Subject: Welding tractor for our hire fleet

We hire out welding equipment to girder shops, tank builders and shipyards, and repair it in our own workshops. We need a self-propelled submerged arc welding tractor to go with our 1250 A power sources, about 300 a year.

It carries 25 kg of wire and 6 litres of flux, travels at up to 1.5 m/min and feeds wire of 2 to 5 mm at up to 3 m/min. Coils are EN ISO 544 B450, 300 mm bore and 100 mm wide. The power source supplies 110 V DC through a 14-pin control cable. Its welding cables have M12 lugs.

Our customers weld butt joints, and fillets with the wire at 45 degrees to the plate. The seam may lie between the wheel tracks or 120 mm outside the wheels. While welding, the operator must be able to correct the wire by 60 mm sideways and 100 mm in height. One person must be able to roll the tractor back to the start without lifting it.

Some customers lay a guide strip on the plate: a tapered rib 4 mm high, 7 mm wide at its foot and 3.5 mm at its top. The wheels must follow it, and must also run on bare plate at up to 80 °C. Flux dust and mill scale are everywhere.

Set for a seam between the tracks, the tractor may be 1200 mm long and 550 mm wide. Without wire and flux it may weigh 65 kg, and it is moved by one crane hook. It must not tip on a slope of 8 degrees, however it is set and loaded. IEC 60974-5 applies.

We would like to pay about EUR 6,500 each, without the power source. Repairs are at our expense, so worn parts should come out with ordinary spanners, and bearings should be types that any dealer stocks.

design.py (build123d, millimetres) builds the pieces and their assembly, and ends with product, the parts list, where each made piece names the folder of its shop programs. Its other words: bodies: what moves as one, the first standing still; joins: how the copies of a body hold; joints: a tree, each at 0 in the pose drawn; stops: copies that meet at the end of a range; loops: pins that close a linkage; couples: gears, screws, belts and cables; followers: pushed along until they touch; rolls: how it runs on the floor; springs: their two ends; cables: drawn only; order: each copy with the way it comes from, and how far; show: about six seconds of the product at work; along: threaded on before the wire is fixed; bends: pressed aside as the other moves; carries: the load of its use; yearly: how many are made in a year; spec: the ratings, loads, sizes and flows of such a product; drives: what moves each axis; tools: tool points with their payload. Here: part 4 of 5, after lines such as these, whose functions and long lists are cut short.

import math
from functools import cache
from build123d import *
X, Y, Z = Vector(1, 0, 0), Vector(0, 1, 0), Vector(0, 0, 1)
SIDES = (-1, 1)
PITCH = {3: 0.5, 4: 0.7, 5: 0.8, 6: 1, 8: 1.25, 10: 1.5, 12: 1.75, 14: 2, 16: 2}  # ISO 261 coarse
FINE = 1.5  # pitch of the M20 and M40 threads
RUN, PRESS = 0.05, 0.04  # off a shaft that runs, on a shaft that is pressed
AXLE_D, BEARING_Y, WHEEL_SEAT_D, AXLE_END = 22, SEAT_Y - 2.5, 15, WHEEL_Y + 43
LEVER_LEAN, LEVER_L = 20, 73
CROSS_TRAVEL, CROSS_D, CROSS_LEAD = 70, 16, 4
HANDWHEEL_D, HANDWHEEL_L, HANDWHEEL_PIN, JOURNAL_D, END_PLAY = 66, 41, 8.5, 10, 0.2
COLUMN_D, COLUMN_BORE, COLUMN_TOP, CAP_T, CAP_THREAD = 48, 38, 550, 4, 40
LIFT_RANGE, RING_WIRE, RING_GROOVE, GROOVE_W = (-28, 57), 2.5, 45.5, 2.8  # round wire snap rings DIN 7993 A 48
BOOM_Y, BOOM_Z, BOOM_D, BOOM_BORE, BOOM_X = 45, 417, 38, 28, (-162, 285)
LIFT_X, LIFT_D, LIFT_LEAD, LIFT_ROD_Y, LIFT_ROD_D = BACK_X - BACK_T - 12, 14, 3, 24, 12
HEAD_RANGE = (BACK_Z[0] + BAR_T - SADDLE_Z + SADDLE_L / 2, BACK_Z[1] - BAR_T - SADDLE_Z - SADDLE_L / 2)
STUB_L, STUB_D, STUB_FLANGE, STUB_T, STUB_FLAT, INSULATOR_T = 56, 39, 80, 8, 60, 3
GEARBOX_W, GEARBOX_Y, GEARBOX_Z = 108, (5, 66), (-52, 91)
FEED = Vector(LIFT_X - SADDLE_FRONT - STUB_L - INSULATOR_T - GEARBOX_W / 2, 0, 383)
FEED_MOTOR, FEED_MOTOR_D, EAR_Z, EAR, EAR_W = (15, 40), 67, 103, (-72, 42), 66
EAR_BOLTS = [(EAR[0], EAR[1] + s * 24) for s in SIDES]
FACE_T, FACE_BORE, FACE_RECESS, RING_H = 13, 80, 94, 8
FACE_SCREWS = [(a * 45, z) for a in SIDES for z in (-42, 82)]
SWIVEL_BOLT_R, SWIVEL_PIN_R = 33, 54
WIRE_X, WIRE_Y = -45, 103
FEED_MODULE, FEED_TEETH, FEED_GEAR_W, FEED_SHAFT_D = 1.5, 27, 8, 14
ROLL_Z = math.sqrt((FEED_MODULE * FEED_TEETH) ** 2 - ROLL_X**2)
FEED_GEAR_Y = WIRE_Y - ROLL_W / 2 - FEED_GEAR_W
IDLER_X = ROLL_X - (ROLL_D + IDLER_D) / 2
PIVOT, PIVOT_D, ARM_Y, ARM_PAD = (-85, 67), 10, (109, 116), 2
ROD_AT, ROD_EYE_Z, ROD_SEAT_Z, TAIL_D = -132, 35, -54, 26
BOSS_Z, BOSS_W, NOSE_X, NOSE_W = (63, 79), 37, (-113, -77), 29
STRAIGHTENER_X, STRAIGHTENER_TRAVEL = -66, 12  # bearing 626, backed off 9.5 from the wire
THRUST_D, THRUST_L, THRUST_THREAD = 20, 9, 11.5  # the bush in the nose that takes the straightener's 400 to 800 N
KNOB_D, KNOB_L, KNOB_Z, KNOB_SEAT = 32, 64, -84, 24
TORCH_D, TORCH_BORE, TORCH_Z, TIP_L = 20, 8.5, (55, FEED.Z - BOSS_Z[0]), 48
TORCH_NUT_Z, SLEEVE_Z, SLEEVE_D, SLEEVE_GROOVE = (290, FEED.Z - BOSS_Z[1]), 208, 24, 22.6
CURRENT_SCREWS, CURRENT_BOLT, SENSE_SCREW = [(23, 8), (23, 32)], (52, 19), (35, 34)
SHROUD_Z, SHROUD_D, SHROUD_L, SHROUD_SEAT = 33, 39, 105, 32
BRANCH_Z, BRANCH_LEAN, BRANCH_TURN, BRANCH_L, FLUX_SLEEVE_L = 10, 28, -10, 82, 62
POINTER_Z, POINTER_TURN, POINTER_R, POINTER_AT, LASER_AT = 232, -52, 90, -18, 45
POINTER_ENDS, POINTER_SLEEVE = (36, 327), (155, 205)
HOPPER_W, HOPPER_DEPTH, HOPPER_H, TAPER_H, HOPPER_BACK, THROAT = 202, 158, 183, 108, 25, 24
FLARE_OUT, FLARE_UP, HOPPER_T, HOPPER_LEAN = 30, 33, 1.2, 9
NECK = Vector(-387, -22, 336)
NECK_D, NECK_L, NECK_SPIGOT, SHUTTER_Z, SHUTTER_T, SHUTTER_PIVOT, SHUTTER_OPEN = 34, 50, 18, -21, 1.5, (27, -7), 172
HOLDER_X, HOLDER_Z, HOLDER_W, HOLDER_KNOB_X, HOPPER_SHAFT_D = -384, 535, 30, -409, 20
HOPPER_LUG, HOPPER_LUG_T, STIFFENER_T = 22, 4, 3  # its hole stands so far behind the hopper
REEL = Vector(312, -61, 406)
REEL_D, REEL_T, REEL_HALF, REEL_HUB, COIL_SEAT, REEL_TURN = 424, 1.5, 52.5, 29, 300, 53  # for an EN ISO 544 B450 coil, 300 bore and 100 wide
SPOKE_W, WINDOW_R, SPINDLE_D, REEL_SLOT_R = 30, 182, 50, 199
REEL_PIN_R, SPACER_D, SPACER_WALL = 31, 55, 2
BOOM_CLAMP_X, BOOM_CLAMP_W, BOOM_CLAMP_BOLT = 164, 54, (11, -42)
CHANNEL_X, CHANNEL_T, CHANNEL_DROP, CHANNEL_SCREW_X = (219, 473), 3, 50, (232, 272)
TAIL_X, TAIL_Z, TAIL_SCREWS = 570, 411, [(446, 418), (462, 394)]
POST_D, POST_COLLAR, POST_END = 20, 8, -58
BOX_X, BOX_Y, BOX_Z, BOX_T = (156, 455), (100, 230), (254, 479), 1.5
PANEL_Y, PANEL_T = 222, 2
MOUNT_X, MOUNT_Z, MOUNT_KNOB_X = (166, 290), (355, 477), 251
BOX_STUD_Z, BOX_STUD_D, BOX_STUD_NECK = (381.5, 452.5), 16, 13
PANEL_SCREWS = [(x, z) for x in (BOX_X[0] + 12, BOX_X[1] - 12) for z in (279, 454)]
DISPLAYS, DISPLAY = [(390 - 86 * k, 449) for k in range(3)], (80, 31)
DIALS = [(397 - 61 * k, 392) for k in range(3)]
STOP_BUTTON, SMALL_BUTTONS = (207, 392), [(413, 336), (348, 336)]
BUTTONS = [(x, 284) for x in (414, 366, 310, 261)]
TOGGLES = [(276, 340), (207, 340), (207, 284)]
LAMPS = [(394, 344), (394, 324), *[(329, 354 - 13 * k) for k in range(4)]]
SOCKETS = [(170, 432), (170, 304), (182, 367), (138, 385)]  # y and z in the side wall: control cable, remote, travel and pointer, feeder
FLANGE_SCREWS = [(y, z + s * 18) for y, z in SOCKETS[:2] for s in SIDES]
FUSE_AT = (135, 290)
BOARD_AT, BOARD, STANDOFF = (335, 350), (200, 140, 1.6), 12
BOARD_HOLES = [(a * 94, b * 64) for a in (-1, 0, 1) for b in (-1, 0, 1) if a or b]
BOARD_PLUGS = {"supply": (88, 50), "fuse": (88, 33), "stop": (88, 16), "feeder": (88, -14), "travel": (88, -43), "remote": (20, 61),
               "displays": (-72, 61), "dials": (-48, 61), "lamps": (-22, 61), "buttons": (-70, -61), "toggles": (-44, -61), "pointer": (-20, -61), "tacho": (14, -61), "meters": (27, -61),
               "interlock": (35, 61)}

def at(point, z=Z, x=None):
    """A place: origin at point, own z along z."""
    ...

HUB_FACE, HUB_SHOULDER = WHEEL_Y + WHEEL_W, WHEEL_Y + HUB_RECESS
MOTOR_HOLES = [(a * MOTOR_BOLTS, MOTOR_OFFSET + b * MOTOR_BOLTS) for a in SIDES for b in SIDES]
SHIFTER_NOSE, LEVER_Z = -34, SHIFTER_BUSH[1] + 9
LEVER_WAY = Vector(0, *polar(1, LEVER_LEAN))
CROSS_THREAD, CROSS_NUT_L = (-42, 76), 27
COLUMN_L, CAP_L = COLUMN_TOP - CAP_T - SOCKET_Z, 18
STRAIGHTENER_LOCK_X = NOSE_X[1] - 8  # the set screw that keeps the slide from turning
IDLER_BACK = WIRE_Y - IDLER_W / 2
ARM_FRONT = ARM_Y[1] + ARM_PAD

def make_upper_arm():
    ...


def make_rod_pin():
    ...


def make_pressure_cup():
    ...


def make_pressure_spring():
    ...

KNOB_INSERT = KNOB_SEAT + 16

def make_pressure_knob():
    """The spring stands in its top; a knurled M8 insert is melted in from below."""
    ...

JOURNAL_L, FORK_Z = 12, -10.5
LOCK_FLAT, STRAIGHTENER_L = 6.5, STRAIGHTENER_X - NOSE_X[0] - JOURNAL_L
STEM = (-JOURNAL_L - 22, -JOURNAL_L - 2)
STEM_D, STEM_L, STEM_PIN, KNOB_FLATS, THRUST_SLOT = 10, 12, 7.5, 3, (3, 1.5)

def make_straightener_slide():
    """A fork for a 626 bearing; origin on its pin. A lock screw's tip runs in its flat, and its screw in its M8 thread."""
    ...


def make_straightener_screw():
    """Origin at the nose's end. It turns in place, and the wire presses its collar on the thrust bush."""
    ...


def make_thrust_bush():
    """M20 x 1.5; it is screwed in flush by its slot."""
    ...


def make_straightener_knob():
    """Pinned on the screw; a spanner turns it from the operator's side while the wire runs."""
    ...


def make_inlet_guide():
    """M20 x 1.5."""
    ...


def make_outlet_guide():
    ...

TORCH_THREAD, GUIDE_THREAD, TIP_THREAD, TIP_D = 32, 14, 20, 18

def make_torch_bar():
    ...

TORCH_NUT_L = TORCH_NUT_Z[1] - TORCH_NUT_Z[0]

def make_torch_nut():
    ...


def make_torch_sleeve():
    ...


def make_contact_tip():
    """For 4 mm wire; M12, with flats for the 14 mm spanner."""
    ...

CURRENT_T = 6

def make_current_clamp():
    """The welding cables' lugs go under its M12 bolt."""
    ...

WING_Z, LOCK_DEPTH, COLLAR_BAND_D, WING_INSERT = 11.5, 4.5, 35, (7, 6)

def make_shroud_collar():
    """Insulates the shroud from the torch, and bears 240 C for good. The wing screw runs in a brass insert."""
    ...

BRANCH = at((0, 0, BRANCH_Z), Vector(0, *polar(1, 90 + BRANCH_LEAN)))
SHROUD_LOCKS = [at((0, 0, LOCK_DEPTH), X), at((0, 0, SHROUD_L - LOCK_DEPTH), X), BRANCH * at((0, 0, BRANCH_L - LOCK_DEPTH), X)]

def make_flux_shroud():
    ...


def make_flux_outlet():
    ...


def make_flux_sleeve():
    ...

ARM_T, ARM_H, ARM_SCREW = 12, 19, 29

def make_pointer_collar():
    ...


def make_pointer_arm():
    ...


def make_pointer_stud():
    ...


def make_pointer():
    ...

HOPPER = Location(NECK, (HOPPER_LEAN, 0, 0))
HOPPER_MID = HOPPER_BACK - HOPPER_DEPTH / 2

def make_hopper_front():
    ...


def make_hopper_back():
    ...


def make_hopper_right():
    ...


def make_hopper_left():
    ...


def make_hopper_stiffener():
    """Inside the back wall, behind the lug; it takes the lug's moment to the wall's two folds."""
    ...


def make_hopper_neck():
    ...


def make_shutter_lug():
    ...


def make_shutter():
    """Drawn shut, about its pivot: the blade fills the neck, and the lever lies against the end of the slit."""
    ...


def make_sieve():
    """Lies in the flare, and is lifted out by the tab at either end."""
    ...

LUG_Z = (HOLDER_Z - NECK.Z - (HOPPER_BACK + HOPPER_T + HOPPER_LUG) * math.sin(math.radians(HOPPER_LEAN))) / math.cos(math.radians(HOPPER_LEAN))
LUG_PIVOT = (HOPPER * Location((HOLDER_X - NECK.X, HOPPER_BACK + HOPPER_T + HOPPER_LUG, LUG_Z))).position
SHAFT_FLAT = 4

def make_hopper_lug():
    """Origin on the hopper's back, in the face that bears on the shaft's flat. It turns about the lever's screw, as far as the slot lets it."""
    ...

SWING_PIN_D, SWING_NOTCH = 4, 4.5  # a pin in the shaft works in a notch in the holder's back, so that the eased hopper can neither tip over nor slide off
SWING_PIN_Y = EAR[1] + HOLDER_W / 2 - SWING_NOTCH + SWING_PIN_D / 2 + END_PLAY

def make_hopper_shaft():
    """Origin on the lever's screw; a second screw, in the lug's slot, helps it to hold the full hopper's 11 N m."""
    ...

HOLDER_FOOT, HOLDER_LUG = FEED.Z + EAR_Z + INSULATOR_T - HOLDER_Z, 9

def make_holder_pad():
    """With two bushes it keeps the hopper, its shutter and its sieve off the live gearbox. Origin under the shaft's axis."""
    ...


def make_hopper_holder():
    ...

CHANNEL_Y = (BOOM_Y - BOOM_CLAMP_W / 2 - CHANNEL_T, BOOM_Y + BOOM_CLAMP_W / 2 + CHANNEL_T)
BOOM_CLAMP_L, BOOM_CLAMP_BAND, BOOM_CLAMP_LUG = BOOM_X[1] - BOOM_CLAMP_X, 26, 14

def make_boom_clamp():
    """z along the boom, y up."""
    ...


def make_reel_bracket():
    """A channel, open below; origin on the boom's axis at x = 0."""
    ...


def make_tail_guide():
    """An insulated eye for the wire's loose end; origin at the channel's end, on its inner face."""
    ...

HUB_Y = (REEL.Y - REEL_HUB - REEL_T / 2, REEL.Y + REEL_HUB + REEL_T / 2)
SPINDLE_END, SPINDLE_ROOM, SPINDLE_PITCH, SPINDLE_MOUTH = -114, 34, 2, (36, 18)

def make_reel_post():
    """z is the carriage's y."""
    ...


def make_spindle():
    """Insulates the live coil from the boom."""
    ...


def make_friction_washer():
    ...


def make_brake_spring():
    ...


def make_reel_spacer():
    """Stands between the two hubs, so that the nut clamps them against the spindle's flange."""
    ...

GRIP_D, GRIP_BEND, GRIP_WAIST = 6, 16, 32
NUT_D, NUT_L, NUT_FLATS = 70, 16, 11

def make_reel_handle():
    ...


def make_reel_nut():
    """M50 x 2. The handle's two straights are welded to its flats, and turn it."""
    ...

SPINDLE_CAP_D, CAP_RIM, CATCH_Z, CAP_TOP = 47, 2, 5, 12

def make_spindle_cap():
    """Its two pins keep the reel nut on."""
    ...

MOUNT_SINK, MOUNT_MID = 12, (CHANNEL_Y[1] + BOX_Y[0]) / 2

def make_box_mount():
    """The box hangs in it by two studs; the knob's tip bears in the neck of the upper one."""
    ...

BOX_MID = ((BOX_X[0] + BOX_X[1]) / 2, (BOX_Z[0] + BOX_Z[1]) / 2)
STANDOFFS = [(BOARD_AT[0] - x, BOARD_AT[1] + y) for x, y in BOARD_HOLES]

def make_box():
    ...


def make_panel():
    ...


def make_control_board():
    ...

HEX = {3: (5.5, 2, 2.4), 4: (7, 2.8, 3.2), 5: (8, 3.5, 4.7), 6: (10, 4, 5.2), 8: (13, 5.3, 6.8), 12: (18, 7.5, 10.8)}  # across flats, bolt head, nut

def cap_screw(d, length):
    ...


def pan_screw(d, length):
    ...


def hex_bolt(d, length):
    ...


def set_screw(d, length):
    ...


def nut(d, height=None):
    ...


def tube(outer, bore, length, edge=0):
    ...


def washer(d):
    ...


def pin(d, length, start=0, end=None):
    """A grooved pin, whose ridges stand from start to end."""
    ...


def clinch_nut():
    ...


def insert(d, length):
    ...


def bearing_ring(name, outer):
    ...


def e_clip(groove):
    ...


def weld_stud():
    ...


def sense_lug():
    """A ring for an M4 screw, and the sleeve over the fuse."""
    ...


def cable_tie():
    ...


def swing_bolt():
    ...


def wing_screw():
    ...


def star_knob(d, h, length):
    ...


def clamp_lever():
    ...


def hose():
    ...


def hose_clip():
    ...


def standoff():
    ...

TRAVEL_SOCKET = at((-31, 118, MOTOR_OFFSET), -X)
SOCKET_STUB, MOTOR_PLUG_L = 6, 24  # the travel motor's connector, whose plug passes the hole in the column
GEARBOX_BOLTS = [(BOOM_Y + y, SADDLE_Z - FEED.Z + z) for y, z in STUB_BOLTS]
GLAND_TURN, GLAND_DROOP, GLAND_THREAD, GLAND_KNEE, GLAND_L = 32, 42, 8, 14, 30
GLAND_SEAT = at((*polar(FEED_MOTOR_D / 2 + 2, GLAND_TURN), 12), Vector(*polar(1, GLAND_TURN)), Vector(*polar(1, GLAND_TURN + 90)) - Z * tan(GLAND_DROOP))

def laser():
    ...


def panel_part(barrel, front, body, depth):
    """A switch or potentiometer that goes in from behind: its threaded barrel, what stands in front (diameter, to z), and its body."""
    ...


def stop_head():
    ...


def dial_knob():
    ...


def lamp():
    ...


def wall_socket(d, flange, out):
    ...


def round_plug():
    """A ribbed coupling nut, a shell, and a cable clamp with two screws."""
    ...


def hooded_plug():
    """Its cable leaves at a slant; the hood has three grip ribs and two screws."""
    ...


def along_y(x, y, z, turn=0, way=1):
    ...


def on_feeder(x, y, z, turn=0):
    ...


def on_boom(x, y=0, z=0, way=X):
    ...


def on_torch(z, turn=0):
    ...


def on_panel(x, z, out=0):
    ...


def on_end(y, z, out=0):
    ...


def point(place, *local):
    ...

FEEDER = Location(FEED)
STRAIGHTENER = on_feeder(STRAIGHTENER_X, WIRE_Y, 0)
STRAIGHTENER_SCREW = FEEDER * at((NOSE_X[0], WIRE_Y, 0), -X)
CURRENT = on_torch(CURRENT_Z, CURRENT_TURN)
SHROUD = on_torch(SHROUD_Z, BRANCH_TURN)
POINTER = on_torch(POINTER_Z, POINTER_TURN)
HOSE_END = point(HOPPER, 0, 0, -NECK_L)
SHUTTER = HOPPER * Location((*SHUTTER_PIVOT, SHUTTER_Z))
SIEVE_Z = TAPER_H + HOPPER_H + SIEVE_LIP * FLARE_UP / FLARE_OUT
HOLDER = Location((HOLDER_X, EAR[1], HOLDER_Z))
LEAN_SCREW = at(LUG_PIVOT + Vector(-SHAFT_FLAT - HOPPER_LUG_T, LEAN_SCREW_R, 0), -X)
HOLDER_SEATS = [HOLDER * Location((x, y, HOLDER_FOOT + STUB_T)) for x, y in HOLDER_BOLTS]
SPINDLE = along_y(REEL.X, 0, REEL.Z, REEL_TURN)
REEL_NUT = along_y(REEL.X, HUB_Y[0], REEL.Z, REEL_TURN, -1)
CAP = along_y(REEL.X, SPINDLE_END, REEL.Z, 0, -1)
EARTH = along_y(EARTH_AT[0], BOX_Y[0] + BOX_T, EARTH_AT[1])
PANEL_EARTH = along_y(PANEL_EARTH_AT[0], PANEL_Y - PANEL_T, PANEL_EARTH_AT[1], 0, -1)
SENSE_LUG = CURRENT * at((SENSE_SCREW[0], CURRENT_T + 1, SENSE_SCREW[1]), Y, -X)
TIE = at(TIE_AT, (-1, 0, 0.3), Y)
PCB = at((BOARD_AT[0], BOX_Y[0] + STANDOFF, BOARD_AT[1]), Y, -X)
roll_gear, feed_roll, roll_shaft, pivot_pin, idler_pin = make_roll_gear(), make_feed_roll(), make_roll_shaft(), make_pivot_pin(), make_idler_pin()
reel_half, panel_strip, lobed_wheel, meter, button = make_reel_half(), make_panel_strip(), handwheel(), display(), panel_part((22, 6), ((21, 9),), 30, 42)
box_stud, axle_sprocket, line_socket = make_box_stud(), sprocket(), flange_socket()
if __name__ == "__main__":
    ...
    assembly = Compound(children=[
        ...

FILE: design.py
        FEEDER * make_upper_arm(),  # Upper arm-1
        *[on_feeder(PIVOT[0], 0, s * PIVOT[1]) * pivot_pin for s in SIDES],  # Pivot pin
        *[on_feeder(PIVOT[0], ARM_Y[1] + 0.12, s * PIVOT[1], s * 90) * e_clip(8) for s in SIDES],  # Pivot clip
        *[on_feeder(IDLER_X, 0, s * ROLL_Z) * idler_pin for s in SIDES],  # Idler pin
        *[on_feeder(IDLER_X, ARM_FRONT + 0.02, s * ROLL_Z) * e_clip(9) for s in SIDES],  # Idler clip
        *[on_feeder(IDLER_X, IDLER_BACK, s * ROLL_Z) * bearing_ring("6201", True) for s in SIDES],  # Pressure roller outer
        *[on_feeder(IDLER_X, IDLER_BACK, s * ROLL_Z) * bearing_ring("6201", False) for s in SIDES],  # Pressure roller inner
        on_feeder(ROD_AT, 0, ROD_EYE_Z) * make_rod_pin(),  # Rod pin-1
        on_feeder(ROD_AT, ARM_FRONT + 0.02, ROD_EYE_Z) * e_clip(6),  # Rod clip-1
        FEEDER * Location((ROD_AT, WIRE_Y, ROD_EYE_Z)) * swing_bolt(),  # Pressure rod-1
        FEEDER * Location((ROD_AT, WIRE_Y, ROD_SEAT_Z + 29)) * nut(8),  # Rod stop nut-1
        FEEDER * Location((ROD_AT, WIRE_Y, ROD_SEAT_Z)) * make_pressure_cup(),  # Pressure cup-1
        FEEDER * Location((ROD_AT, WIRE_Y, KNOB_Z - KNOB_SEAT)) * make_pressure_spring(),  # Pressure spring-1
        FEEDER * Location((ROD_AT, WIRE_Y, KNOB_Z)) * make_pressure_knob(),  # Pressure knob-1
        FEEDER * at((ROD_AT, WIRE_Y, KNOB_Z - KNOB_INSERT), -Z) * insert(8, 12),  # Knob insert-1
        FEEDER * at((STRAIGHTENER_X, WIRE_Y, 0), X) * make_straightener_slide(),  # Straightener slide-1
        STRAIGHTENER_SCREW * make_straightener_screw(),  # Straightener screw-1
        STRAIGHTENER_SCREW * make_thrust_bush(),  # Thrust bush-1
        STRAIGHTENER_SCREW * Location((0, 0, END_PLAY)) * make_straightener_knob(),  # Straightener knob-1
        STRAIGHTENER_SCREW * at((-8, 0, END_PLAY + STEM_PIN), X) * pin(4, 16),  # Knob pin-1
        STRAIGHTENER * Location((0, 0, -3)) * bearing_ring("626", True),  # Straightener wheel outer-1
        STRAIGHTENER * Location((0, 0, -3)) * bearing_ring("626", False),  # Straightener wheel inner-1
        STRAIGHTENER * Location((0, 0, -8)) * pin(6, 16, 11),  # Straightener pin-1
        on_feeder(STRAIGHTENER_LOCK_X, WIRE_Y + LOCK_FLAT + 6, 0) * set_screw(5, 6),  # Straightener lock-1
        on_torch(FEED.Z + BOSS_Z[1]) * make_inlet_guide(),  # Inlet guide-1
        on_torch(TORCH_Z[1]) * make_outlet_guide(),  # Outlet guide-1
        on_torch(0) * make_torch_bar(),  # Torch bar-1
        on_feeder(WIRE_X, WIRE_Y + TORCH_D / 2 + 5, -sum(BOSS_Z) / 2) * set_screw(4, 5),  # Torch lock-1
        on_torch(TORCH_NUT_Z[0]) * make_torch_nut(),  # Torch nut-1
        on_torch(SLEEVE_Z) * make_torch_sleeve(),  # Torch sleeve-1
        on_torch(TORCH_Z[0]) * make_contact_tip(),  # Contact tip-1
        CURRENT * make_current_clamp(),  # Current clamp-1
        *[CURRENT * at((x, -CURRENT_T - 1, z), -Y) * cap_screw(5, 20) for x, z in CURRENT_SCREWS],  # Current screw
        *[CURRENT * at((x, CURRENT_T + 1, z), Y) * washer(5) for x, z in CURRENT_SCREWS],  # Current washer
        *[CURRENT * at((x, CURRENT_T + 2, z), Y) * nut(5) for x, z in CURRENT_SCREWS],  # Current nut
        CURRENT * at((CURRENT_BOLT[0], -1.5, CURRENT_BOLT[1]), -Y) * hex_bolt(12, 30),  # Cable bolt-1
        *[CURRENT * at((CURRENT_BOLT[0], y, CURRENT_BOLT[1]), Y) * washer(12) for y in (-1.5, CURRENT_T + 1)],  # Cable washer
        CURRENT * at((CURRENT_BOLT[0], CURRENT_T + 3.5, CURRENT_BOLT[1]), Y) * nut(12),  # Cable nut-1
        SENSE_LUG * sense_lug(),  # Sense lug-1
        SENSE_LUG * Location((0, 0, 0.8)) * pan_screw(4, 6),  # Sense screw-1
        SHROUD * make_flux_shroud(),  # Flux shroud-1
        SHROUD * Location((0, 0, SHROUD_L)) * make_shroud_collar(),  # Shroud collar-1
        SHROUD * at((0, COLLAR_BAND_D / 2 - 0.5, SHROUD_L + WING_Z), Y) * insert(6, WING_INSERT[1]),  # Collar insert-1
        SHROUD * at((0, TORCH_D / 2 + 12, SHROUD_L + WING_Z), Y, X - Z) * wing_screw(),  # Wing screw-1
        SHROUD * make_flux_outlet(),  # Flux outlet-1
        SHROUD * BRANCH * Location((0, 0, BRANCH_L)) * make_flux_sleeve(),  # Flux sleeve-1
        *[SHROUD * place * Location((0, 0, (SHROUD_SEAT - 1) / 2 + 4)) * set_screw(3, 4) for place in SHROUD_LOCKS],  # Shroud lock
        POINTER * make_pointer_collar(),  # Pointer collar-1
        POINTER * at((-SLEEVE_GROOVE / 2 - 5, 0, 0), -X) * set_screw(4, 5),  # Pointer collar screw-1
        POINTER * make_pointer_arm(),  # Pointer arm-1
        POINTER * at((ARM_SCREW, ARM_T / 2, 0), Y) * washer(6),  # Pointer arm washer-1
        POINTER * at((ARM_SCREW, ARM_T / 2 + 1.6, 0), Y) * cap_screw(6, 20),  # Pointer arm screw-1
        POINTER * at((POINTER_R, 0, 0), Y, Z) * make_pointer_stud(),  # Pointer stud-1
        POINTER * at((POINTER_R + (12 - RUN) / 2 + 8, 0, 0), X) * set_screw(4, 8),  # Stud lock-1
        *[POINTER * at((POINTER_R, y + s * (r + 12), 0), Y * s) * cap_screw(5, 12) for y, r, s in ((POINTER_AT, 2, -1), (LASER_AT, 4, 1))],  # Pointer screw
        POINTER * Location((POINTER_R, POINTER_AT, POINTER_ENDS[0] - POINTER_Z)) * make_pointer(),  # Pointer-1
        POINTER * Location((POINTER_R, POINTER_AT, POINTER_SLEEVE[0] - POINTER_Z)) * tube(6, 4 + RUN, POINTER_SLEEVE[1] - POINTER_SLEEVE[0], 0.3),  # Pointer sleeve-1
        POINTER * Location((POINTER_R, LASER_AT, 0)) * laser(),  # Laser-1
        HOPPER * make_hopper_front(),  # Hopper front-1
        HOPPER * make_hopper_back(),  # Hopper back-1
        HOPPER * make_hopper_left(),  # Hopper left-1
        HOPPER * make_hopper_right(),  # Hopper right-1
        HOPPER * make_hopper_stiffener(),  # Hopper stiffener-1
        HOPPER * make_hopper_neck(),  # Hopper neck-1
        HOPPER * Location((0, 0, SHUTTER_Z + SHUTTER_T)) * make_shutter_lug(),  # Shutter lug-1
        SHUTTER * Rot(0, 0, SHUTTER_OPEN) * make_shutter(),  # Shutter-1
        SHUTTER * at((0, 0, 0), -Z) * tube(8, 4.3, 0.5),  # Shutter washer-1
        SHUTTER * at((0, 0, -0.5), -Z) * pan_screw(4, 6),  # Shutter screw-1
        HOPPER * Location((0, HOPPER_MID, SIEVE_Z)) * make_sieve(),  # Sieve-1
        HOPPER * Location((HOLDER_X - NECK.X - SHAFT_FLAT, HOPPER_BACK + HOPPER_T, LUG_Z)) * make_hopper_lug(),  # Hopper lug-1
        at(LUG_PIVOT, Y) * make_hopper_shaft(),  # Hopper shaft-1
        LEAN_SCREW * washer(6),  # Lean washer-1
        LEAN_SCREW * Location((0, 0, 1.6)) * cap_screw(6, 16),  # Lean screw-1
        at(LUG_PIVOT - X * (SHAFT_FLAT + HOPPER_LUG_T), -X, Z) * clamp_lever(),  # Hopper lever-1
        Location((HOLDER_X, SWING_PIN_Y, HOLDER_Z)) * pin(SWING_PIN_D, 16),  # Swing pin-1
        HOLDER * make_hopper_holder(),  # Hopper holder-1
        HOLDER * Location((0, 0, HOLDER_FOOT - INSULATOR_T)) * make_holder_pad(),  # Holder pad-1
        *[place * Location((0, 0, 2)) * washer(6) for place in HOLDER_SEATS],  # Holder washer
        *[place * Location((0, 0, 3.6)) * hex_bolt(6, 25) for place in HOLDER_SEATS],  # Holder bolt
        Location((HOLDER_KNOB_X, EAR[1], HOLDER_Z + HOLDER_LUG)) * star_knob(38, 30, 18),  # Star knob-1
        Location(HOSE_END) * hose(),  # Flux hose-1
        HOPPER * Location((0, 0, -NECK_L - 14)) * hose_clip(),  # Hose clip-1
        on_boom(BOOM_CLAMP_X) * make_boom_clamp(),  # Boom clamp-1
        on_boom(BOOM_CLAMP_X + BOOM_CLAMP_BOLT[0], -BOOM_CLAMP_LUG, BOOM_CLAMP_BOLT[1], -Y) * cap_screw(8, 25),  # Boom clamp bolt-1
        Location((0, BOOM_Y, BOOM_Z)) * make_reel_bracket(),  # Reel bracket-1
        *[at((x, CHANNEL_Y[0], BOOM_Z), -Y) * cap_screw(6, 10) for x in CHANNEL_SCREW_X],  # Bracket screw
        Location((CHANNEL_X[1], CHANNEL_Y[0] + CHANNEL_T, TAIL_Z)) * make_tail_guide(),  # Tail guide-1
        *[at((x, CHANNEL_Y[0], z), -Y) * washer(5) for x, z in TAIL_SCREWS],  # Tail washer
        *[at((x, CHANNEL_Y[0] - 1, z), -Y) * cap_screw(5, 16) for x, z in TAIL_SCREWS],  # Tail screw
        SPINDLE * make_reel_post(),  # Reel post-1
        SPINDLE * Location((0, 0, CHANNEL_Y[1])) * nut(12),  # Post nut-1
        SPINDLE * make_spindle(),  # Spindle-1
        SPINDLE * Location((REEL_PIN_R, 0, HUB_Y[1] - 4)) * pin(6, 12, 6),  # Reel pin-1
        SPINDLE * Location((0, 0, POST_END - 3)) * make_friction_washer(),  # Friction washer-1
        SPINDLE * Location((0, 0, POST_END - 18)) * make_brake_spring(),  # Brake spring-1
        SPINDLE * at((0, 0, POST_END - 18), -Z) * washer(8),  # Brake washer-1
        SPINDLE * at((0, 0, POST_END - 19.6), -Z) * cap_screw(8, 30),  # Brake screw-1
        *[along_y(*REEL, REEL_TURN, s) * reel_half for s in SIDES],  # Reel half
        along_y(*REEL) * make_reel_spacer(),  # Reel spacer-1
        REEL_NUT * Location((0, 0, NUT_FLATS - GRIP_D / 2)) * make_reel_handle(),  # Reel handle-1
        REEL_NUT * make_reel_nut(),  # Reel nut-1
        CAP * make_spindle_cap(),  # Spindle cap-1
        *[CAP * at((0, s * 5, CATCH_Z), Y * s) * pin(3, 30, 0, 13) for s in SIDES],  # Reel catch
        Location() * make_box_mount(),  # Box mount-1
        *[at((x, BOX_Y[0] - MOUNT_SINK, BOOM_Z), Y) * washer(6) for x in CHANNEL_SCREW_X],  # Mount washer
        *[at((x, BOX_Y[0] - MOUNT_SINK + 1.6, BOOM_Z), Y) * cap_screw(6, 25) for x in CHANNEL_SCREW_X],  # Mount screw
        Location((MOUNT_KNOB_X, MOUNT_MID, BOX_STUD_Z[1] + BOX_STUD_NECK / 2 + 20)) * star_knob(32, 20, 20),  # Mount knob-1
        Location() * make_box(),  # Box-1
        *[along_y(MOUNT_KNOB_X, 0, z) * box_stud for z in BOX_STUD_Z],  # Box stud
        EARTH * weld_stud(),  # Earth stud-1
        PANEL_EARTH * weld_stud(),  # Panel stud-1
        *[place * Location((0, 0, 0.8)) * tube(8, 4.3, 1) for place in (EARTH, PANEL_EARTH)],  # Earth washer
        *[place * Location((0, 0, 1.8)) * nut(4) for place in (EARTH, PANEL_EARTH)],  # Earth nut
        *[at((x - s * BOX_T, PANEL_Y - PANEL_T, BOX_MID[1]), Z * -s, X * -s) * panel_strip for x, s in zip(BOX_X, SIDES)],  # Panel strip
        *[along_y(x, PANEL_Y - 2 * PANEL_T, z, 0, -1) * clinch_nut() for x, z in PANEL_SCREWS],  # Panel nut
        *[at((x, BOX_Y[0], z), Y) * standoff() for x, z in STANDOFFS],  # Standoff
        PCB * make_control_board(),  # Control board-1
        *[PCB * Location((x, y, BOARD[2])) * pan_screw(3, 6) for x, y in BOARD_HOLES],  # Board screw
        on_end(*SOCKETS[0]) * line_socket,  # Line socket-1
        on_end(*SOCKETS[1]) * line_socket,  # Remote socket-1
        *[on_end(*p, 2) * pan_screw(3, 8) for p in FLANGE_SCREWS],  # Flange screw
        *[on_end(*p, -BOX_T - HEX[3][2]) * nut(3) for p in FLANGE_SCREWS],  # Flange nut
        on_end(*SOCKETS[2]) * wall_socket(22, 30, 12),  # Motor socket-1
        on_end(*SOCKETS[3]) * wall_socket(22, 30, 12),  # Feeder socket-1
        *[on_end(*p, -BOX_T - 4) * tube(28, 22, 4) for p in SOCKETS[2:]],  # Socket nut
        on_end(*SOCKETS[2], 3) * round_plug(),  # Travel plug-1
        on_end(*SOCKETS[3], 3) * hooded_plug(),  # Feeder plug-1

        TIE * cable_tie(),  # Cable tie-1
        on_end(*FUSE_AT) * wall_socket(12, 16, 9),  # Fuse holder-1
        on_end(*FUSE_AT, -BOX_T - 3) * tube(17, 12, 3),  # Fuse nut-1
        Location() * make_panel(),  # Panel-1
        *[on_panel(*p) * pan_screw(4, 8) for p in PANEL_SCREWS],  # Panel screw
        *[on_panel(*p) * meter for p in DISPLAYS],  # Display
        *[on_panel(*p) * panel_part((9, 5), ((6, 15),), 24, 14) for p in DIALS],  # Potentiometer
        *[on_panel(*p) * tube(13, 9, 2.5) for p in DIALS],  # Potentiometer nut
        *[on_panel(*p, 0.5) * dial_knob() for p in DIALS],  # Dial knob
        *[on_panel(*p, 18.5) * tube(19, 0, 2, 0.5) for p in DIALS],  # Dial cap
        on_panel(*STOP_BUTTON) * panel_part((22, 10), (), 30, 42),  # Stop switch-1
        on_panel(*STOP_BUTTON) * stop_head(),  # Stop head-1
        on_panel(*BUTTONS[0]) * button,  # Start button-1
        on_panel(*BUTTONS[1]) * button,  # Halt button-1
        *[on_panel(*p) * button for p in BUTTONS[2:]],  # Inch button
        *[on_panel(*p) * tube(31, 22, 8, 1.2) for p in BUTTONS],  # Button bezel
        *[on_panel(*p) * panel_part((16, 4), ((14, 7),), 18, 24) for p in SMALL_BUTTONS],  # Select button
        *[on_panel(*p) * tube(21, 16, 5, 0.8) for p in SMALL_BUTTONS],  # Select bezel
        *[on_panel(*p) * panel_part((12, 9), ((5, 24),), 22, 26) for p in TOGGLES],  # Toggle
        *[on_panel(*p) * tube(21, 12, 7, 1.5) for p in TOGGLES],  # Toggle nut
        *[on_panel(*p, -PANEL_T - 1) * lamp() for p in LAMPS],  # Lamp
    ])


# ---------------------------------------------------------------- product

YELLOW, BLACK, ZINC, CHROME, OXIDE = "#f0a800 paint", "black paint", "zinc steel", "chrome", "blackened steel"
S235, S355, DC01, C45, FREE, CASE = "mild steel S235", "structural steel S355", "steel DC01", "steel C45", "free-cutting steel 11SMnPb30", "case-hardening steel 16MnCr5"
ALU, CAST_ALU, BRONZE, POM, LAMINATE = "aluminium 6061-T6", "aluminium A356", "phosphor bronze", "acetal (POM)", "phenolic laminate"


def thread(d, start, end, pitch=None, male=True):
    ends = [(0, 0, z) if isinstance(z, (int, float)) else tuple(z) for z in (start, end)]
    return {"male": male, "d": d, "pitch": pitch or PITCH[d], "from": ends[0], "to": ends[1]}


def inner(d, start, end, pitch=None):
    return thread(d, start, end, pitch, False)


def made(material, finish, *names, **more):
    return {name: {"folder": name.lower().replace(" ", "_"), "material": material, "finish": finish, **more} for name in names}


def bought(kind, *names, **more):
    return {name: {"bought": kind, **more} for name in names}


def unit(kind, name, finish, material, grams, *threads, **more):
    return {name: {"bought": kind, "finish": finish, "material": material, "grams": grams, **({"threads": threads} if threads else {}), **more}}


def copies(*names):
    """Copies by piece: "Tyre" is Tyre-1, "Tyre 3" is Tyre-3, "Tyre 1..4" all four."""
    found = []
    for name in names:
        piece, _, count = name.rpartition(" ")
        first, _, last = count.partition("..")
        found += [f"{piece}-{k}" for k in range(int(first), int(last or first) + 1)] if first.isdigit() else [f"{name}-1"]
    return found


def joined(how, *pairs):
    """Each pair's copies one to one, or all of the first to the second."""
    return [[a, b, how] for first, second in pairs for a, b in zip(copies(first), copies(second) * len(copies(first)))]


def put(way, travel, *names):
    return [{"put": [name] if name[0] == "@" else copies(name), "from": way, "travel": travel} for name in names]


def put_together(way, travel, *names):
    return [{"put": copies(*names), "from": way, "travel": travel}]


def put_along(path, *names):
    return [{"put": [name] if name[0] == "@" else copies(name), "path": path} for name in names]


def group(name, first, *steps_):
    return [{"group": name, "steps": [{"put": copies(*first) if isinstance(first, tuple) else copies(first)}, *sum(steps_, [])]}]


def way(place, local=Z):
    return point(place, *local) - place.position


def hinge(name, on, moves, where, axis, **more):
    return {"name": name, "type": "hinge", "on": on, "moves": moves, "at": where, "axis": axis, **more}


def slide(name, on, moves, where, axis, travel, **more):
    return {"name": name, "type": "slide", "on": on, "moves": moves, "at": where, "axis": axis, "range": travel, **more}


def stop(joint, value, *between):
    return {"joint": joint, "at": value, "between": copies(*between)}


def cable(d, *points, finish="black rubber"):
    return {"d": d, "finish": finish, "through": [[body, tuple(p), tuple(Vector(w).normalized())] for body, p, w in points]}


def box_lead(start, out, plug, d=3):
    """From a part in the box to its plug on the board."""
    return cable(d, ("boom", start, out), ("boom", point(PCB, *BOARD_PLUGS[plug], BOARD[2]), -Y))


TRAVEL_UNIT = "DC gear motor 110 V 0.4 A, 3000 rpm, gearbox 400:1"
FEED_UNIT = "DC gear motor 110 V 1 A, 3600 rpm, worm reducer 140:1, with tachometer"

PIECES = {
    **made(CAST_ALU, YELLOW, "Body"),
    **made(DC01, YELLOW, "Bottom cover", "Hopper front", "Hopper back", "Hopper left", "Hopper right", "Box", "Panel strip"),
    **made(S235, YELLOW, "Slide table", "Slide plate", "Column socket", "Hopper neck", "Shutter lug", "Hopper lug", "Hopper stiffener", "Box stud"),
    **made(S355, CHROME, "Front handle", "Rear handle", "Lower mast", "Upper mast"),
    **made(S235, CHROME, "Boom", "Spring cup"),
    **made("stainless steel 304", "stainless steel", "Reel handle"),
    **made(S235, CHROME, "Column", threads=[inner(CAP_THREAD, COLUMN_L, COLUMN_L - CAP_L - 2, FINE)]),
    **made(FREE, CHROME, "Column cap", threads=[thread(CAP_THREAD, -CAP_L, -3.5, FINE), inner(16, CAP_T, -CAP_L)]),
    **made(FREE, OXIDE, "Axle flange", "Wheel spacer", "Rod flange", "Tilt hub", "Hopper shaft", "Straightener knob"),
    **made(C45, OXIDE, "Front axle", "Rear axle", threads=[thread(10, s * AXLE_END, s * (HUB_FACE + 1.5)) for s in SIDES]),
    **made(C45, OXIDE, "Dog sleeve", "Axle gear", "Pinion", "Drive gear", "Roll gear", "Roll shaft"),
    **made(C45, OXIDE, "Straightener slide", threads=[inner(8, -STRAIGHTENER_L, FORK_Z)]),
    **made(CASE, "steel", "Feed roll"),
    **made(ALU, "aluminium", "Wheel hub", "Slide block", "Face plate", "Gear cover", "Gear guard", "Upper arm", "Lower arm", "Pointer collar"),
    **made(ALU, "aluminium", "Roll bracket", threads=[inner(TORCH_D, (WIRE_X, WIRE_Y, s * BOSS_Z[1]), (WIRE_X, WIRE_Y, s * BOSS_Z[0]), FINE) for s in SIDES]
           + [inner(THRUST_D, (NOSE_X[0], WIRE_Y, 0), (NOSE_X[0] + THRUST_THREAD, WIRE_Y, 0), FINE)]),
    **made("aluminium 6063-T6", "aluminium", "Boom clamp"),
    **made("rubber NBR", "black rubber", "Tyre"),
    **made(S235, ZINC, "Motor bracket", "Clutch crank", "Reel spacer"),
    **made(S235, ZINC, "Clamp ring", threads=[inner(8, (s * SWIVEL_BOLT_R, 0, 0), (s * SWIVEL_BOLT_R, 0, RING_H)) for s in SIDES]),
    **made(FREE, ZINC, "Shifter bush", "Pivot pin", "Idler pin", "Rod pin", "Pressure cup", "Pointer stud", "Pointer"),
    **made(FREE, ZINC, "Reel post", threads=[thread(12, CHANNEL_Y[1] + 16, CHANNEL_Y[1] - 0.3)]),
    **made(FREE, ZINC, "Shifter", threads=[inner(10, Vector(0, 0, LEVER_Z - 3) + LEVER_WAY * 11, Vector(0, 0, LEVER_Z - 3) - LEVER_WAY * 3)]),
    **made(FREE, ZINC, "Clutch lever", threads=[thread(10, 0, 17), thread(8, LEVER_L - 8, LEVER_L + 2)]),
    **made("spring steel", ZINC, "Clutch spring", "Column spring", "Pressure spring", "Brake spring"),
    **made("hardened shaft steel", "steel", "Guide rod"),
    **made("hardened shaft steel", OXIDE, "Lift rod"),
    **made(BRONZE, "bronze", "Screw bush", "Lift nut"),
    **made(FREE, OXIDE, "Cross screw", threads=[thread(CROSS_D, *CROSS_THREAD, CROSS_LEAD)]),
    **made(BRONZE, "bronze", "Cross nut", threads=[inner(CROSS_D, -CROSS_NUT_L, 5, CROSS_LEAD)]),
    **made(FREE, OXIDE, "Lift screw"),
    **made("ductile iron", BLACK, "Cross clamp"),
    **made(ALU, BLACK, "Mast collar", "Back plate", "Saddle", "Stub", "Hopper holder"),
    **made(S235, OXIDE, "End bar"),
    **made(POM, "black plastic", "Wire guide", "Guide roller", "Tail guide", "Box mount", "Chain slider"),
    **made(POM, "black plastic", "Spindle", threads=[thread(SPINDLE_D, SPINDLE_END, HUB_Y[0] + 4, SPINDLE_PITCH), inner(SPINDLE_MOUTH[0], SPINDLE_END, SPINDLE_END + SPINDLE_MOUTH[1], SPINDLE_PITCH)]),
    **made(POM, "black plastic", "Spindle cap", threads=[thread(SPINDLE_MOUTH[0], -14, -3.5, SPINDLE_PITCH)]),
    **made(S235, OXIDE, "Reel nut", threads=[inner(SPINDLE_D, 0, NUT_L, SPINDLE_PITCH)]),
    **made(LAMINATE, "black plastic", "Hood cover", "Insulator", "Insulating bush", "Holder pad", "Torch sleeve", "Flux sleeve", "Pointer arm", "Friction washer"),
    **made("PPS-GF40", "black plastic", "Shroud collar"),
    **made("PA12", "black plastic", "Pressure knob"),
    **made(C45, OXIDE, "Straightener screw", threads=[thread(8, *STEM)]),
    **made(BRONZE, "bronze", "Thrust bush", threads=[thread(THRUST_D, -THRUST_L, 0, FINE)]),
    **made(C45, OXIDE, "Inlet guide", threads=[thread(TORCH_D, -15.5, -3, FINE)]),
    **made(C45, OXIDE, "Outlet guide", threads=[thread(10, -10, -3)]),
    **made("brass C360", "brass", "Torch bar", threads=[thread(TORCH_D, TORCH_Z[1], TORCH_Z[1] - TORCH_THREAD, FINE), inner(10, TORCH_Z[1], TORCH_Z[1] - GUIDE_THREAD), inner(12, TORCH_Z[0], TORCH_Z[0] + TIP_THREAD)]),
    **made(FREE, OXIDE, "Torch nut", threads=[inner(TORCH_D, 0, TORCH_NUT_L, FINE)]),
    **made("copper", "copper", "Contact tip", threads=[thread(12, 3, 16)]),
    **made("copper", "copper", "Current clamp", "Flux outlet"),
    **made(CAST_ALU, "aluminium", "Flux shroud"),
    **made(DC01, ZINC, "Shutter", "Sieve"),
    **made(DC01, CHROME, "Reel half"),
    **made(S235, BLACK, "Reel bracket"),
    **made(DC01, BLACK, "Panel"),
    **made("FR4", "green plastic", "Control board"),
    **bought("ISO4762 M4x8", "Shifter stop"),
    **bought("ISO4762 M5x12", "Bar screw"),
    **bought("ISO4762 M5x16", "Motor screw"),
    **bought("ISO4762 M5x12", "Axle flange screw", "Pointer screw", finish=ZINC),
    **bought("ISO4762 M5x16", "Tail screw", finish=ZINC),
    **bought("ISO4762 M5x20", "Current screw", finish=ZINC),
    **bought("ISO4762 M5x8", "Boom stop"),
    **bought("ISO4762 M6x10", "Bracket screw"),
    **bought("ISO4762 M6x12", "Gear screw"),
    **bought("ISO4762 M6x16", "Mast collar screw", "Stub screw", "Face screw", "Lean screw"),
    **bought("ISO10642 M6x16", "Hood screw"),
    **bought("ISO4762 M6x20", "Rod screw", "Pointer arm screw", "Handle screw", finish=ZINC),
    **bought("ISO4762 M6x25", "Mount screw"),
    **bought("ISO4762 M8x20", "Tilt bolt"),
    **bought("ISO4762 M8x25", "Boom clamp bolt", finish=ZINC),
    **bought("ISO4762 M8x30", "Socket screw", "Brake screw", finish=ZINC),
    **bought("ISO4762 M10x25", "Clamp bolt"),
    **bought("ISO10642 M8x25", "Table screw"),
    **bought("ISO7045 M3x6", "Board screw"),
    **bought("ISO7045 M3x8", "Flange screw"),
    **bought("ISO7045 M4x6", "Sense screw", "Shutter screw"),
    **bought("ISO7045 M4x8", "Panel screw"),
    **bought("ISO7045 M4x10", "Mast screw"),
    **bought("ISO7045 M4x12", "Rod flange screw", "Cover screw"),
    **bought("ISO7045 M4x20", "Guard screw"),
    **bought("ISO4017 M6x25", "Gearbox bolt"),
    **bought("ISO4017 M8x12", "Mast collar bolt"),
    **bought("ISO4017 M8x35", "Slider bolt"),
    **bought("ISO4017 M6x25", "Holder bolt", finish=OXIDE),
    **bought("ISO4017 M12x30", "Cable bolt"),
    **bought("ISO4026 M3x4", "Shroud lock"),
    **bought("ISO4026 M4x5", "Torch lock", "Pointer collar screw"),
    **bought("ISO4026 M4x8", "Stud lock"),
    **bought("ISO4026 M5x5", "Cross nut screw", "Gib screw"),
    **bought("ISO4026 M5x6", "Pinion screw", "Lift rod screw", "Straightener lock"),
    **bought("ISO4026 M8x8", "Socket lock"),
    **bought("ROD M8x32", "Swivel stud"),
    **bought("CLINCH M4", "Cover nut", "Panel nut"),
    **bought("INSERT M6x6", "Collar insert"),
    **bought("INSERT M8x12", "Knob insert"),
    **bought("ISO4032 M3", "Flange nut"),
    **bought("ISO4032 M4", "Earth nut"),
    **bought("ISO4032 M5", "Current nut"),
    **bought("ISO4032 M8", "Swivel nut", "Rod stop nut", "Slider nut"),
    **bought("ISO4035 M8", "Slider back nut"),
    **bought("ISO4032 M12", "Cable nut", "Post nut"),
    **bought("ISO7089 M5", "Current washer", "Tail washer"),
    **bought("ISO7089 M6", "Rod washer", "Gearbox washer", "Holder washer", "Pointer arm washer", "Mount washer"),
    **bought("ISO7089 M6", "Lean washer", finish=OXIDE),
    **bought("ISO7089 M8", "Socket washer", "Swivel washer", "Brake washer", "Tilt washer", "Slider washer"),
    **bought("ISO7089 M12", "Cable washer"),
    **bought("DIN137 M4", "Shutter washer"),
    **bought("DIN6799 6", "Rod clip"),
    **bought("DIN6799 8", "Pivot clip"),
    **bought("DIN6799 9", "Idler clip"),
    **bought("BEARING 6003", "Axle bearing outer", "Axle bearing inner"),
    **bought("BEARING 6201", "Pressure roller outer", "Pressure roller inner"),
    **bought("BEARING 626", "Straightener wheel outer", "Straightener wheel inner"),
    **bought("LED 3", "Lamp"),
    **unit("grooved pin ISO 8741 3 x 30", "Reel catch", ZINC, FREE, 1.7),
    **unit("grooved pin ISO 8740 4 x 16", "Knob pin", "steel", FREE, 1.6),
    **unit("grooved pin ISO 8740 4 x 16", "Swing pin", "steel", FREE, 1.6),
    **unit("grooved pin ISO 8740 4 x 18", "Handwheel pin", "steel", FREE, 1.8),
    **unit("grooved pin ISO 8740 4 x 22", "Shifter pin", "steel", FREE, 2.2),
    **unit("grooved pin ISO 8741 5 x 14", "Roll pin", "steel", FREE, 2.2),
    **unit("grooved pin ISO 8741 5 x 18", "Crank pin", "steel", FREE, 2.8),
    **unit("coiled spring pin ISO 8750 5 x 24", "Guide pin", "steel", "spring steel", 2.3),
    **unit("grooved pin ISO 8741 6 x 12", "Swivel stop", "steel", FREE, 2.7),
    **unit("grooved pin ISO 8741 6 x 12", "Reel pin", "steel", FREE, 2.7),
    **unit("grooved pin 6 x 16, grooved at one end for a third", "Straightener pin", "steel", FREE, 3.6),
    **unit("grooved pin ISO 8743 6 x 32", "Dog pin", "steel", FREE, 7),
    **unit("grooved pin ISO 8743 6 x 45", "Sprocket pin", "steel", FREE, 10),
    **unit("grooved pin ISO 8740 6 x 45", "Hub pin", "steel", FREE, 10),
    **unit("grooved pin ISO 8740 8 x 60", "Column pin", "steel", FREE, 24),
    **unit("self-locking dome nut DIN 986 M10, nylon insert", "Wheel nut", ZINC, S235, 15, inner(10, 0, 14)),
    **unit("heavy washer DIN 7349 M6", "Handle washer", ZINC, S235, 4.6),
    **unit("spring washer DIN 7980 M8", "Spring washer", ZINC, "spring steel", 1),
    **unit("parallel key DIN 6885 A 5 x 5 x 12", "Wheel key", "steel", C45, 2),
    **unit("low parallel key DIN 6885-3 A 8 x 5 x 56", "Boom key", "steel", C45, 17),
    **unit("weld stud ISO 13918 PT M4 x 10, coppered", "Earth stud", "copper", S235, 1, thread(4, 0.8, 10)),  # both are capped while their sheet is coated
    **unit("weld stud ISO 13918 PT M4 x 10, coppered", "Panel stud", "copper", S235, 1, thread(4, 0.8, 10)),
    **unit("serrated lock washer DIN 6798 A M4", "Earth washer", ZINC, "spring steel", 0.2),
    **unit("blind self-clinching standoff M3 x 12, painted with the box", "Standoff", YELLOW, FREE, 1, inner(3, STANDOFF, STANDOFF - 7)),
    **unit("heavy washer DIN 7349 M10", "Wheel washer", ZINC, S235, 13),
    **unit("washer ISO 7093 M6", "Gear washer", ZINC, S235, 3),
    **unit("sprocket 06B-1, 20 teeth, bore 22, cross-drilled hub", "Axle sprocket", OXIDE, C45, 320),
    **unit("roller chain ISO 606 06B-1, 94 links, with spring-clip connecting link", "Axle chain", OXIDE, C45, 370),
    **unit("round wire snap ring DIN 7993 A 48", "Column ring", OXIDE, "spring steel", 6, flexible=True),
    **unit("blanking plug 8", "Hood plug", "black plastic", "LDPE", 0.4),
    **unit("sintered bronze bush 20 x 24 x 25", "Slide bush", "bronze", "sintered bronze", 23),
    **unit("sintered bronze bush 12 x 15 x 20", "Roll bush", "bronze", "sintered bronze", 9),
    **unit("sintered bronze flanged bush 10 x 13 x 12", "Lift bush", "bronze", "sintered bronze", 5),
    **unit("wrapped bronze bush ISO 3547 12 x 14 x 15, slit", "Saddle bush", "bronze", BRONZE, 5),
    **unit("steel tube 6 x 1, 50 long", "Pointer sleeve", ZINC, S235, 6),
    **unit("lobed handwheel 66, bore 10, cross-drilled steel hub", "Handwheel", "black plastic", "bakelite", 95),
    **unit("ball knob DIN 319 M8", "Lever ball", "black plastic", "bakelite", 12, inner(8, 0, 14)),
    **unit("lifting eye bolt M16", "Lifting eye", CHROME, C45, 150, thread(16, 0, -20)),
    **unit("eye bolt DIN 444 M8 x 180, long thread", "Pressure rod", ZINC, C45, 80, thread(8, -45, -180)),
    **unit("knurled thumb screw M6 x 16", "Cover knob", OXIDE, FREE, 24, thread(6, 0, -16)),
    **unit("wing screw DIN 316 M6 x 12", "Wing screw", ZINC, S235, 10, thread(6, 0, -12)),
    **unit("star knob 38 with M8 stud", "Star knob", "black plastic", "bakelite", 35, thread(8, 0, -18)),
    **unit("star knob 32 with M8 stud", "Mount knob", "black plastic", "bakelite", 22, thread(8, 0, -20)),
    **unit("adjustable clamp lever M8 x 16", "Hopper lever", BLACK, "zinc", 70, thread(8, 0, -16)),
    **unit("rubber hose 25 x 33", "Flux hose", "black rubber", "rubber NBR", 90),
    **unit("worm drive hose clip 25-40", "Hose clip", "stainless steel", "stainless steel 304", 18),
    **unit("split strain-relief bush 12 x 6", "Grommet", "black rubber", "rubber NBR", 1),
    **unit("elbow cable gland M16 x 1.5, clamps 6 to 10 mm", "Feeder gland", "black plastic", "PA6", 12, thread(16, 0, -GLAND_THREAD, FINE)),
    **unit("cable tie 3.6 x 100", "Cable tie", "white plastic", "PA6", 0.4, flexible=True),
    **unit("ring lug M4 with sleeved 0.5 A fuse", "Sense lug", "black plastic", "copper", 2),
    **unit(TRAVEL_UNIT, "Travel motor", BLACK, S235, 2300, *(inner(5, (x, 0, z), (x, 12, z)) for x, z in MOTOR_HOLES), thread(8, TRAVEL_SOCKET.position, point(TRAVEL_SOCKET, 0, 0, SOCKET_STUB), 1)),
    **unit(TRAVEL_UNIT, "Travel motor shaft", "steel", C45, 60),
    **unit(FEED_UNIT, "Feed gearbox", "aluminium", "aluminium A380", 2500, *(inner(6, (*p, EAR_Z), (*p, GEARBOX_Z[1])) for p in EAR_BOLTS),
           *(inner(6, (x, GEARBOX_Y[1], z), (x, GEARBOX_Y[1] - 15, z)) for x, z in FACE_SCREWS), *(inner(6, (GEARBOX_W / 2, y, z), (GEARBOX_W / 2 - 16, y, z)) for y, z in GEARBOX_BOLTS)),
    **unit(FEED_UNIT, "Feed shaft", "steel", C45, 110, inner(6, FEED_GEAR_Y + FEED_GEAR_W - 0.2, FEED_GEAR_Y + FEED_GEAR_W - 14.2)),
    **unit(FEED_UNIT, "Feed motor", BLACK, S235, 1600),
    **unit(FEED_UNIT, "Motor end bell", "aluminium", "aluminium A380", 180, inner(16, GLAND_SEAT.position, point(GLAND_SEAT, 0, 0, -GLAND_THREAD - 3), FINE)),
    **unit(FEED_UNIT, "Tachometer", "black plastic", "PA6", 60),
    **unit("laser pointer module 5 V 30 mA", "Laser", BLACK, ALU, 15),
    **unit("four-digit LED display module 5 V, snap-in", "Display", "dark grey plastic", "ABS", 40),
    **unit("potentiometer 4k7 2 W", "Potentiometer", "steel", S235, 25, thread(9, -2, 5, 0.75)),
    **unit("ring nut M9 x 0.75", "Potentiometer nut", ZINC, FREE, 1.3, inner(9, 0, 2.5, 0.75)),
    **unit("control knob 28 with cap", "Dial knob", "black plastic", "ABS", 6),
    **unit("control knob 28 with cap", "Dial cap", "yellow plastic", "ABS", 1),
    **unit("emergency stop switch 22 mm, 2 NC, 6 A", "Stop switch", "black plastic", "PA6", 50, thread(22, -2, 10, 1)),
    **unit("mushroom head 40, turn to release", "Stop head", "red plastic", "PA6", 20, inner(22, 0, 11, 1)),
    **unit("push button 22 mm, green, 1 NO", "Start button", "#1f8a64 plastic", "PA6", 40, thread(22, -2, 6, 1)),
    **unit("push button 22 mm, red, 1 NO", "Halt button", "red plastic", "PA6", 40, thread(22, -2, 6, 1)),
    **unit("push button 22 mm, amber, 1 NO", "Inch button", "orange plastic", "PA6", 40, thread(22, -2, 6, 1)),
    **unit("bezel ring M22 x 1", "Button bezel", CHROME, ALU, 7, inner(22, 0, 8, 1)),
    **unit("push button 16 mm, 1 NO", "Select button", "stainless steel", "stainless steel 304", 18, thread(16, -2, 4, 1)),
    **unit("bezel ring M16 x 1", "Select bezel", "stainless steel", "stainless steel 304", 5, inner(16, 0, 5, 1)),
    **unit("toggle switch 12 mm, on-off-on, 6 A", "Toggle", "black plastic", "PA6", 25, thread(12, -2, 9, 0.75)),
    **unit("sealing nut M12 x 0.75", "Toggle nut", "black plastic", "PA6", 3, inner(12, 0, 7, 0.75)),
    **unit("keyed flange socket 22 mm, 14 pins, 250 V 5 A", "Line socket", CHROME, "zinc", 35),
    **unit("keyed flange socket 22 mm, 5 pins, 250 V 5 A", "Remote socket", CHROME, "zinc", 35),
    **unit("keyed panel socket 22 mm, 7 pins, 250 V 5 A", "Motor socket", CHROME, "zinc", 35, thread(22, -18, 0, 1), thread(22, 3, 12, 1)),
    **unit("keyed panel socket 22 mm, 4 pins, 250 V 5 A", "Feeder socket", CHROME, "zinc", 35, thread(22, -18, 0, 1), thread(22, 3, 12, 1)),
    **unit("ring nut M22 x 1", "Socket nut", ZINC, FREE, 7, inner(22, 0, 4, 1)),
    **unit("keyed cable plug, 7 pins, 250 V 5 A", "Travel plug", "black plastic", "PA6", 45, inner(22, 0, 10, 1)),
    **unit("keyed cable plug with slanted hood, 4 pins, 250 V 5 A", "Feeder plug", "black plastic", "PA6", 55, inner(22, 0, 10, 1)),
    **unit("keyed miniature cable plug, 4 pins, 125 V 3 A", "Motor plug", "black plastic", "PA6", 5, inner(8, 1, 1 + SOCKET_STUB, 1)),
    **unit("fuse holder with 4 A fuse", "Fuse holder", "black plastic", "PA6", 8, thread(12, -18, 0, 1)),
    **unit("ring nut M12 x 1", "Fuse nut", "black plastic", "PA6", 1, inner(12, 0, 3, 1)),
}

PANEL_PARTS = ("Display 1..3", "Potentiometer 1..3", "Potentiometer nut 1..3", "Dial knob 1..3", "Dial cap 1..3", "Stop switch", "Stop head", "Start button", "Halt button", "Inch button 1..2",
               "Button bezel 1..4", "Select button 1..2", "Select bezel 1..2", "Toggle 1..3", "Toggle nut 1..3", "Lamp 1..6")
WHEEL_PARTS = ("Axle bearing inner", "Wheel spacer", "Wheel key", "Wheel hub", "Tyre", "Wheel washer", "Wheel nut")

BODIES = {
    "carriage": copies("Body"),
    "front axle": copies("Front axle", "Axle sprocket 1", "Sprocket pin 1", *(f"{n} 1..2" for n in WHEEL_PARTS)),
    "rear axle": copies("Rear axle", "Dog pin", "Axle sprocket 2", "Sprocket pin 2", "Clutch spring", *(f"{n} 3..4" for n in WHEEL_PARTS)),
    "axle gear": copies("Axle gear"),
    "dog sleeve": copies("Dog sleeve"),
    "pinion": copies("Travel motor shaft", "Pinion", "Pinion screw"),
    "clutch lever": copies("Shifter", "Clutch crank", "Shifter pin", "Crank pin", "Shifter stop", "Clutch lever", "Lever ball"),
    "cross screw": copies("Cross screw", "Handwheel 1..2", "Handwheel pin 1..2"),
    "column": copies("Slide block", "Slide bush 1..4", "Cross nut", "Cross nut screw", "Slide table", "Table screw 1..4", "Slide plate", "Column socket", "Socket washer 1..4", "Spring washer 1..4", "Socket screw 1..4",
                     "Column", "Column pin", "Socket lock", "Column ring 1..2", "Column cap", "Lifting eye", "Grommet", "Spring cup 1", "Column spring"),
    "cross clamp": copies("Cross clamp", "Clamp bolt 1..2", "Spring cup 2"),
    "boom": copies("Boom", "Boom key", "Boom stop", "Mast collar", "Mast collar screw", "Mast collar bolt", "Lower mast", "Upper mast", "Mast screw", "Wire guide", "Guide pin 1..3",
                   "Tilt hub", "Hub pin", "Boom clamp", "Boom clamp bolt", "Reel bracket", "Bracket screw 1..2", "Tail guide", "Tail washer 1..2", "Tail screw 1..2", "Reel post", "Post nut", "Friction washer", "Brake spring",
                   "Brake washer", "Brake screw", "Box mount", "Mount washer 1..2", "Mount screw 1..2", "Mount knob", "Box", "Box stud 1..2", "Earth stud", "Panel stud", "Earth washer 1..2", "Earth nut 1..2",
                   "Panel strip 1..2", "Panel nut 1..4", "Standoff 1..8", "Control board", "Board screw 1..8",
                   "Line socket", "Remote socket", "Flange screw 1..4", "Flange nut 1..4", "Motor socket", "Feeder socket", "Socket nut 1..2", "Travel plug", "Feeder plug", "Cable tie",
                   "Fuse holder", "Fuse nut", "Panel", "Panel screw 1..4", *PANEL_PARTS),
    "reel": copies("Spindle", "Reel pin", "Reel half 1..2", "Reel spacer", "Reel handle", "Reel nut", "Spindle cap", "Reel catch 1..2"),
    **{f"guide roller {k}": copies(f"Guide roller {k}") for k in (1, 2)},
    "head slide": copies("Back plate", "Tilt washer 1..2", "Tilt bolt 1..2", "End bar 1..2", "Lift bush 1..2", "Bar screw 1..4", "Lift rod 1..2", "Lift rod screw 1..4"),
    "lift screw": copies("Lift screw", "Handwheel 3..4", "Handwheel pin 3..4"),
    "head": copies("Saddle", "Saddle bush 1..4", "Gib screw 1..4", "Lift nut", "Stub", "Stub screw 1..4", "Insulator", "Insulating bush 1..6", "Gearbox washer 1..4", "Gearbox bolt 1..4",
                   "Feed gearbox", "Feed motor", "Motor end bell", "Tachometer", "Feeder gland", "Face plate", "Face screw 1..4", "Hopper holder", "Holder pad", "Holder washer 1..2", "Holder bolt 1..2", "Star knob 1"),
    "hopper shaft": copies("Hopper shaft", "Swing pin", "Hopper lever", "Lean washer", "Lean screw"),
    "hopper": copies("Hopper front", "Hopper back", "Hopper left", "Hopper right", "Hopper stiffener", "Hopper neck", "Shutter lug", "Shutter washer", "Shutter screw", "Sieve", "Hopper lug", "Flux hose", "Hose clip"),
    "shutter": copies("Shutter"),
    "torch": copies("Roll bracket", "Clamp ring", "Swivel stud 1..2", "Swivel washer 1..2", "Swivel nut 1..2", "Swivel stop", "Roll shaft 1..2", "Gear guard", "Guard screw 1..2", "Gear cover", "Cover knob 1..2",
                    "Pivot pin 1..2", "Pivot clip 1..2", "Straightener lock", "Thrust bush", "Inlet guide", "Outlet guide", "Torch bar", "Torch lock",
                    "Torch nut", "Torch sleeve", "Contact tip", "Current clamp", "Current screw 1..2", "Current washer 1..2", "Current nut 1..2", "Cable bolt", "Cable washer 1..2", "Cable nut", "Sense lug", "Sense screw",
                    "Flux shroud", "Shroud collar", "Collar insert", "Wing screw", "Flux outlet", "Flux sleeve", "Shroud lock 1..3"),
    "straightener screw": copies("Straightener screw", "Straightener knob", "Knob pin"),
    "straightener": copies("Straightener slide", "Straightener pin", "Straightener wheel inner"),
    "straightener wheel": copies("Straightener wheel outer"),
    "pointer": copies("Pointer collar", "Pointer collar screw", "Pointer arm", "Pointer arm washer", "Pointer arm screw", "Pointer stud", "Stud lock", "Pointer screw 1..2", "Pointer", "Pointer sleeve", "Laser"),
    "lower arm": copies("Lower arm", "Idler pin 1", "Idler clip 1", "Pressure roller inner 1"),
    "upper arm": copies("Upper arm", "Idler pin 2", "Idler clip 2", "Pressure roller inner 2", "Rod pin", "Rod clip"),
    "pressure rod": copies("Pressure rod", "Rod stop nut", "Pressure spring", "Pressure knob", "Knob insert"),
    "pressure cup": copies("Pressure cup"),
    "feed shaft": copies("Feed shaft", "Drive gear", "Gear washer", "Gear screw"),
    **{f"{n} roll": copies(*(f"{p} {k}" for p in ("Roll gear", "Roll bush", "Roll pin", "Feed roll"))) for k, n in ((1, "lower"), (2, "upper"))},
    **{f"{n} pressure roller": copies(f"Pressure roller outer {k}") for k, n in ((1, "lower"), (2, "upper"))},
}

JOINS = [
    *joined("press", ("Dog pin", "Rear axle"), ("Sprocket pin 1", "Front axle"), ("Sprocket pin 2", "Rear axle"),
            ("Shifter bush", "Body"), ("Crank pin", "Clutch crank"), ("Shifter pin", "Shifter"), ("Hood plug", "Body"), ("Screw bush 1..2", "Body"), ("Slide bush 1..4", "Slide block"), ("Cross nut", "Slide block"),
            ("Column pin", "Column socket"), ("Grommet", "Column"), ("Guide pin 1..3", "Wire guide"), ("Guide pin 1", "Upper mast"), ("Boom key", "Boom"), ("Hub pin", "Tilt hub"),
            ("Lift nut", "Saddle"), ("Saddle bush 1..4", "Saddle"), ("Lift bush 1..2", "End bar 1..2"), ("Reel pin", "Spindle"), ("Swivel stop", "Roll bracket"),
            ("Roll shaft 1..2", "Roll bracket"), ("Pivot pin 1..2", "Roll bracket"), ("Roll bush 1..2", "Roll gear 1..2"), ("Roll pin 1..2", "Roll gear 1..2"), ("Knob insert", "Pressure knob"),
            ("Straightener pin", "Straightener slide"), ("Handwheel pin 1..2", "Cross screw"), ("Handwheel pin 3..4", "Lift screw"), ("Knob pin", "Straightener screw"), ("Swing pin", "Hopper shaft"), ("Collar insert", "Shroud collar"), ("Cover nut 1..4", "Bottom cover"),
            ("Panel nut 1..2", "Panel strip 1"), ("Panel nut 3..4", "Panel strip 2"), ("Reel catch 1..2", "Spindle cap"), ("Standoff 1..8", "Box"), ("Dial knob 1..3", "Potentiometer 1..3"), ("Flux hose", "Hopper neck")),
    *joined("overmould", ("Tyre 1..4", "Wheel hub 1..4")),
    *joined("clamp", ("Mast collar", "Boom"), ("Boom clamp", "Boom"), ("Current clamp", "Torch bar"), ("Hose clip", "Flux hose")),
    # TIG seams on the hopper and the reel handle; spot, projection and stud welds on lug, stiffener, strips and studs
    *joined("weld", *((f"Hopper {a}", f"Hopper {b}") for a in ("front", "back") for b in ("left", "right", "neck")), ("Hopper left", "Hopper neck"), ("Hopper right", "Hopper neck"),
            ("Shutter lug", "Hopper neck"), ("Hopper lug", "Hopper back"), ("Hopper stiffener", "Hopper back"), ("Panel strip 1..2", "Box"), ("Box stud 1..2", "Box"), ("Earth stud", "Box"), ("Panel stud", "Panel"),
            ("Reel handle", "Reel nut")),
    *joined("glue", ("Hood cover", "Body"), ("Torch sleeve", "Torch bar"), ("Pointer sleeve", "Pointer"), ("Lamp 1..6", "Panel")),
    # Thread locker, on threads that are turned, shaken or set without being tightened
    *joined("glue", ("Clutch lever", "Shifter"), ("Column cap", "Column"), ("Swivel stud 1..2", "Clamp ring"), ("Gib screw 1..4", "Saddle"), ("Brake screw", "Reel post"), ("Shutter screw", "Shutter lug"),
            ("Gear screw", "Feed shaft"), ("Pinion screw", "Pinion"), ("Shifter stop", "Shifter"), ("Thrust bush", "Roll bracket"), ("Rod stop nut", "Pressure rod")),
    *joined("snap", ("Display 1..3", "Panel")),
    *joined("rests", *(("Sieve", f"Hopper {n}") for n in ("front", "back", "left", "right"))),
]

BOOM_UP, HEAD_UP = {"boom lift.slide": LIFT_RANGE[1]}, {"lift handwheel": -360 * HEAD_RANGE[1] / LIFT_LEAD}
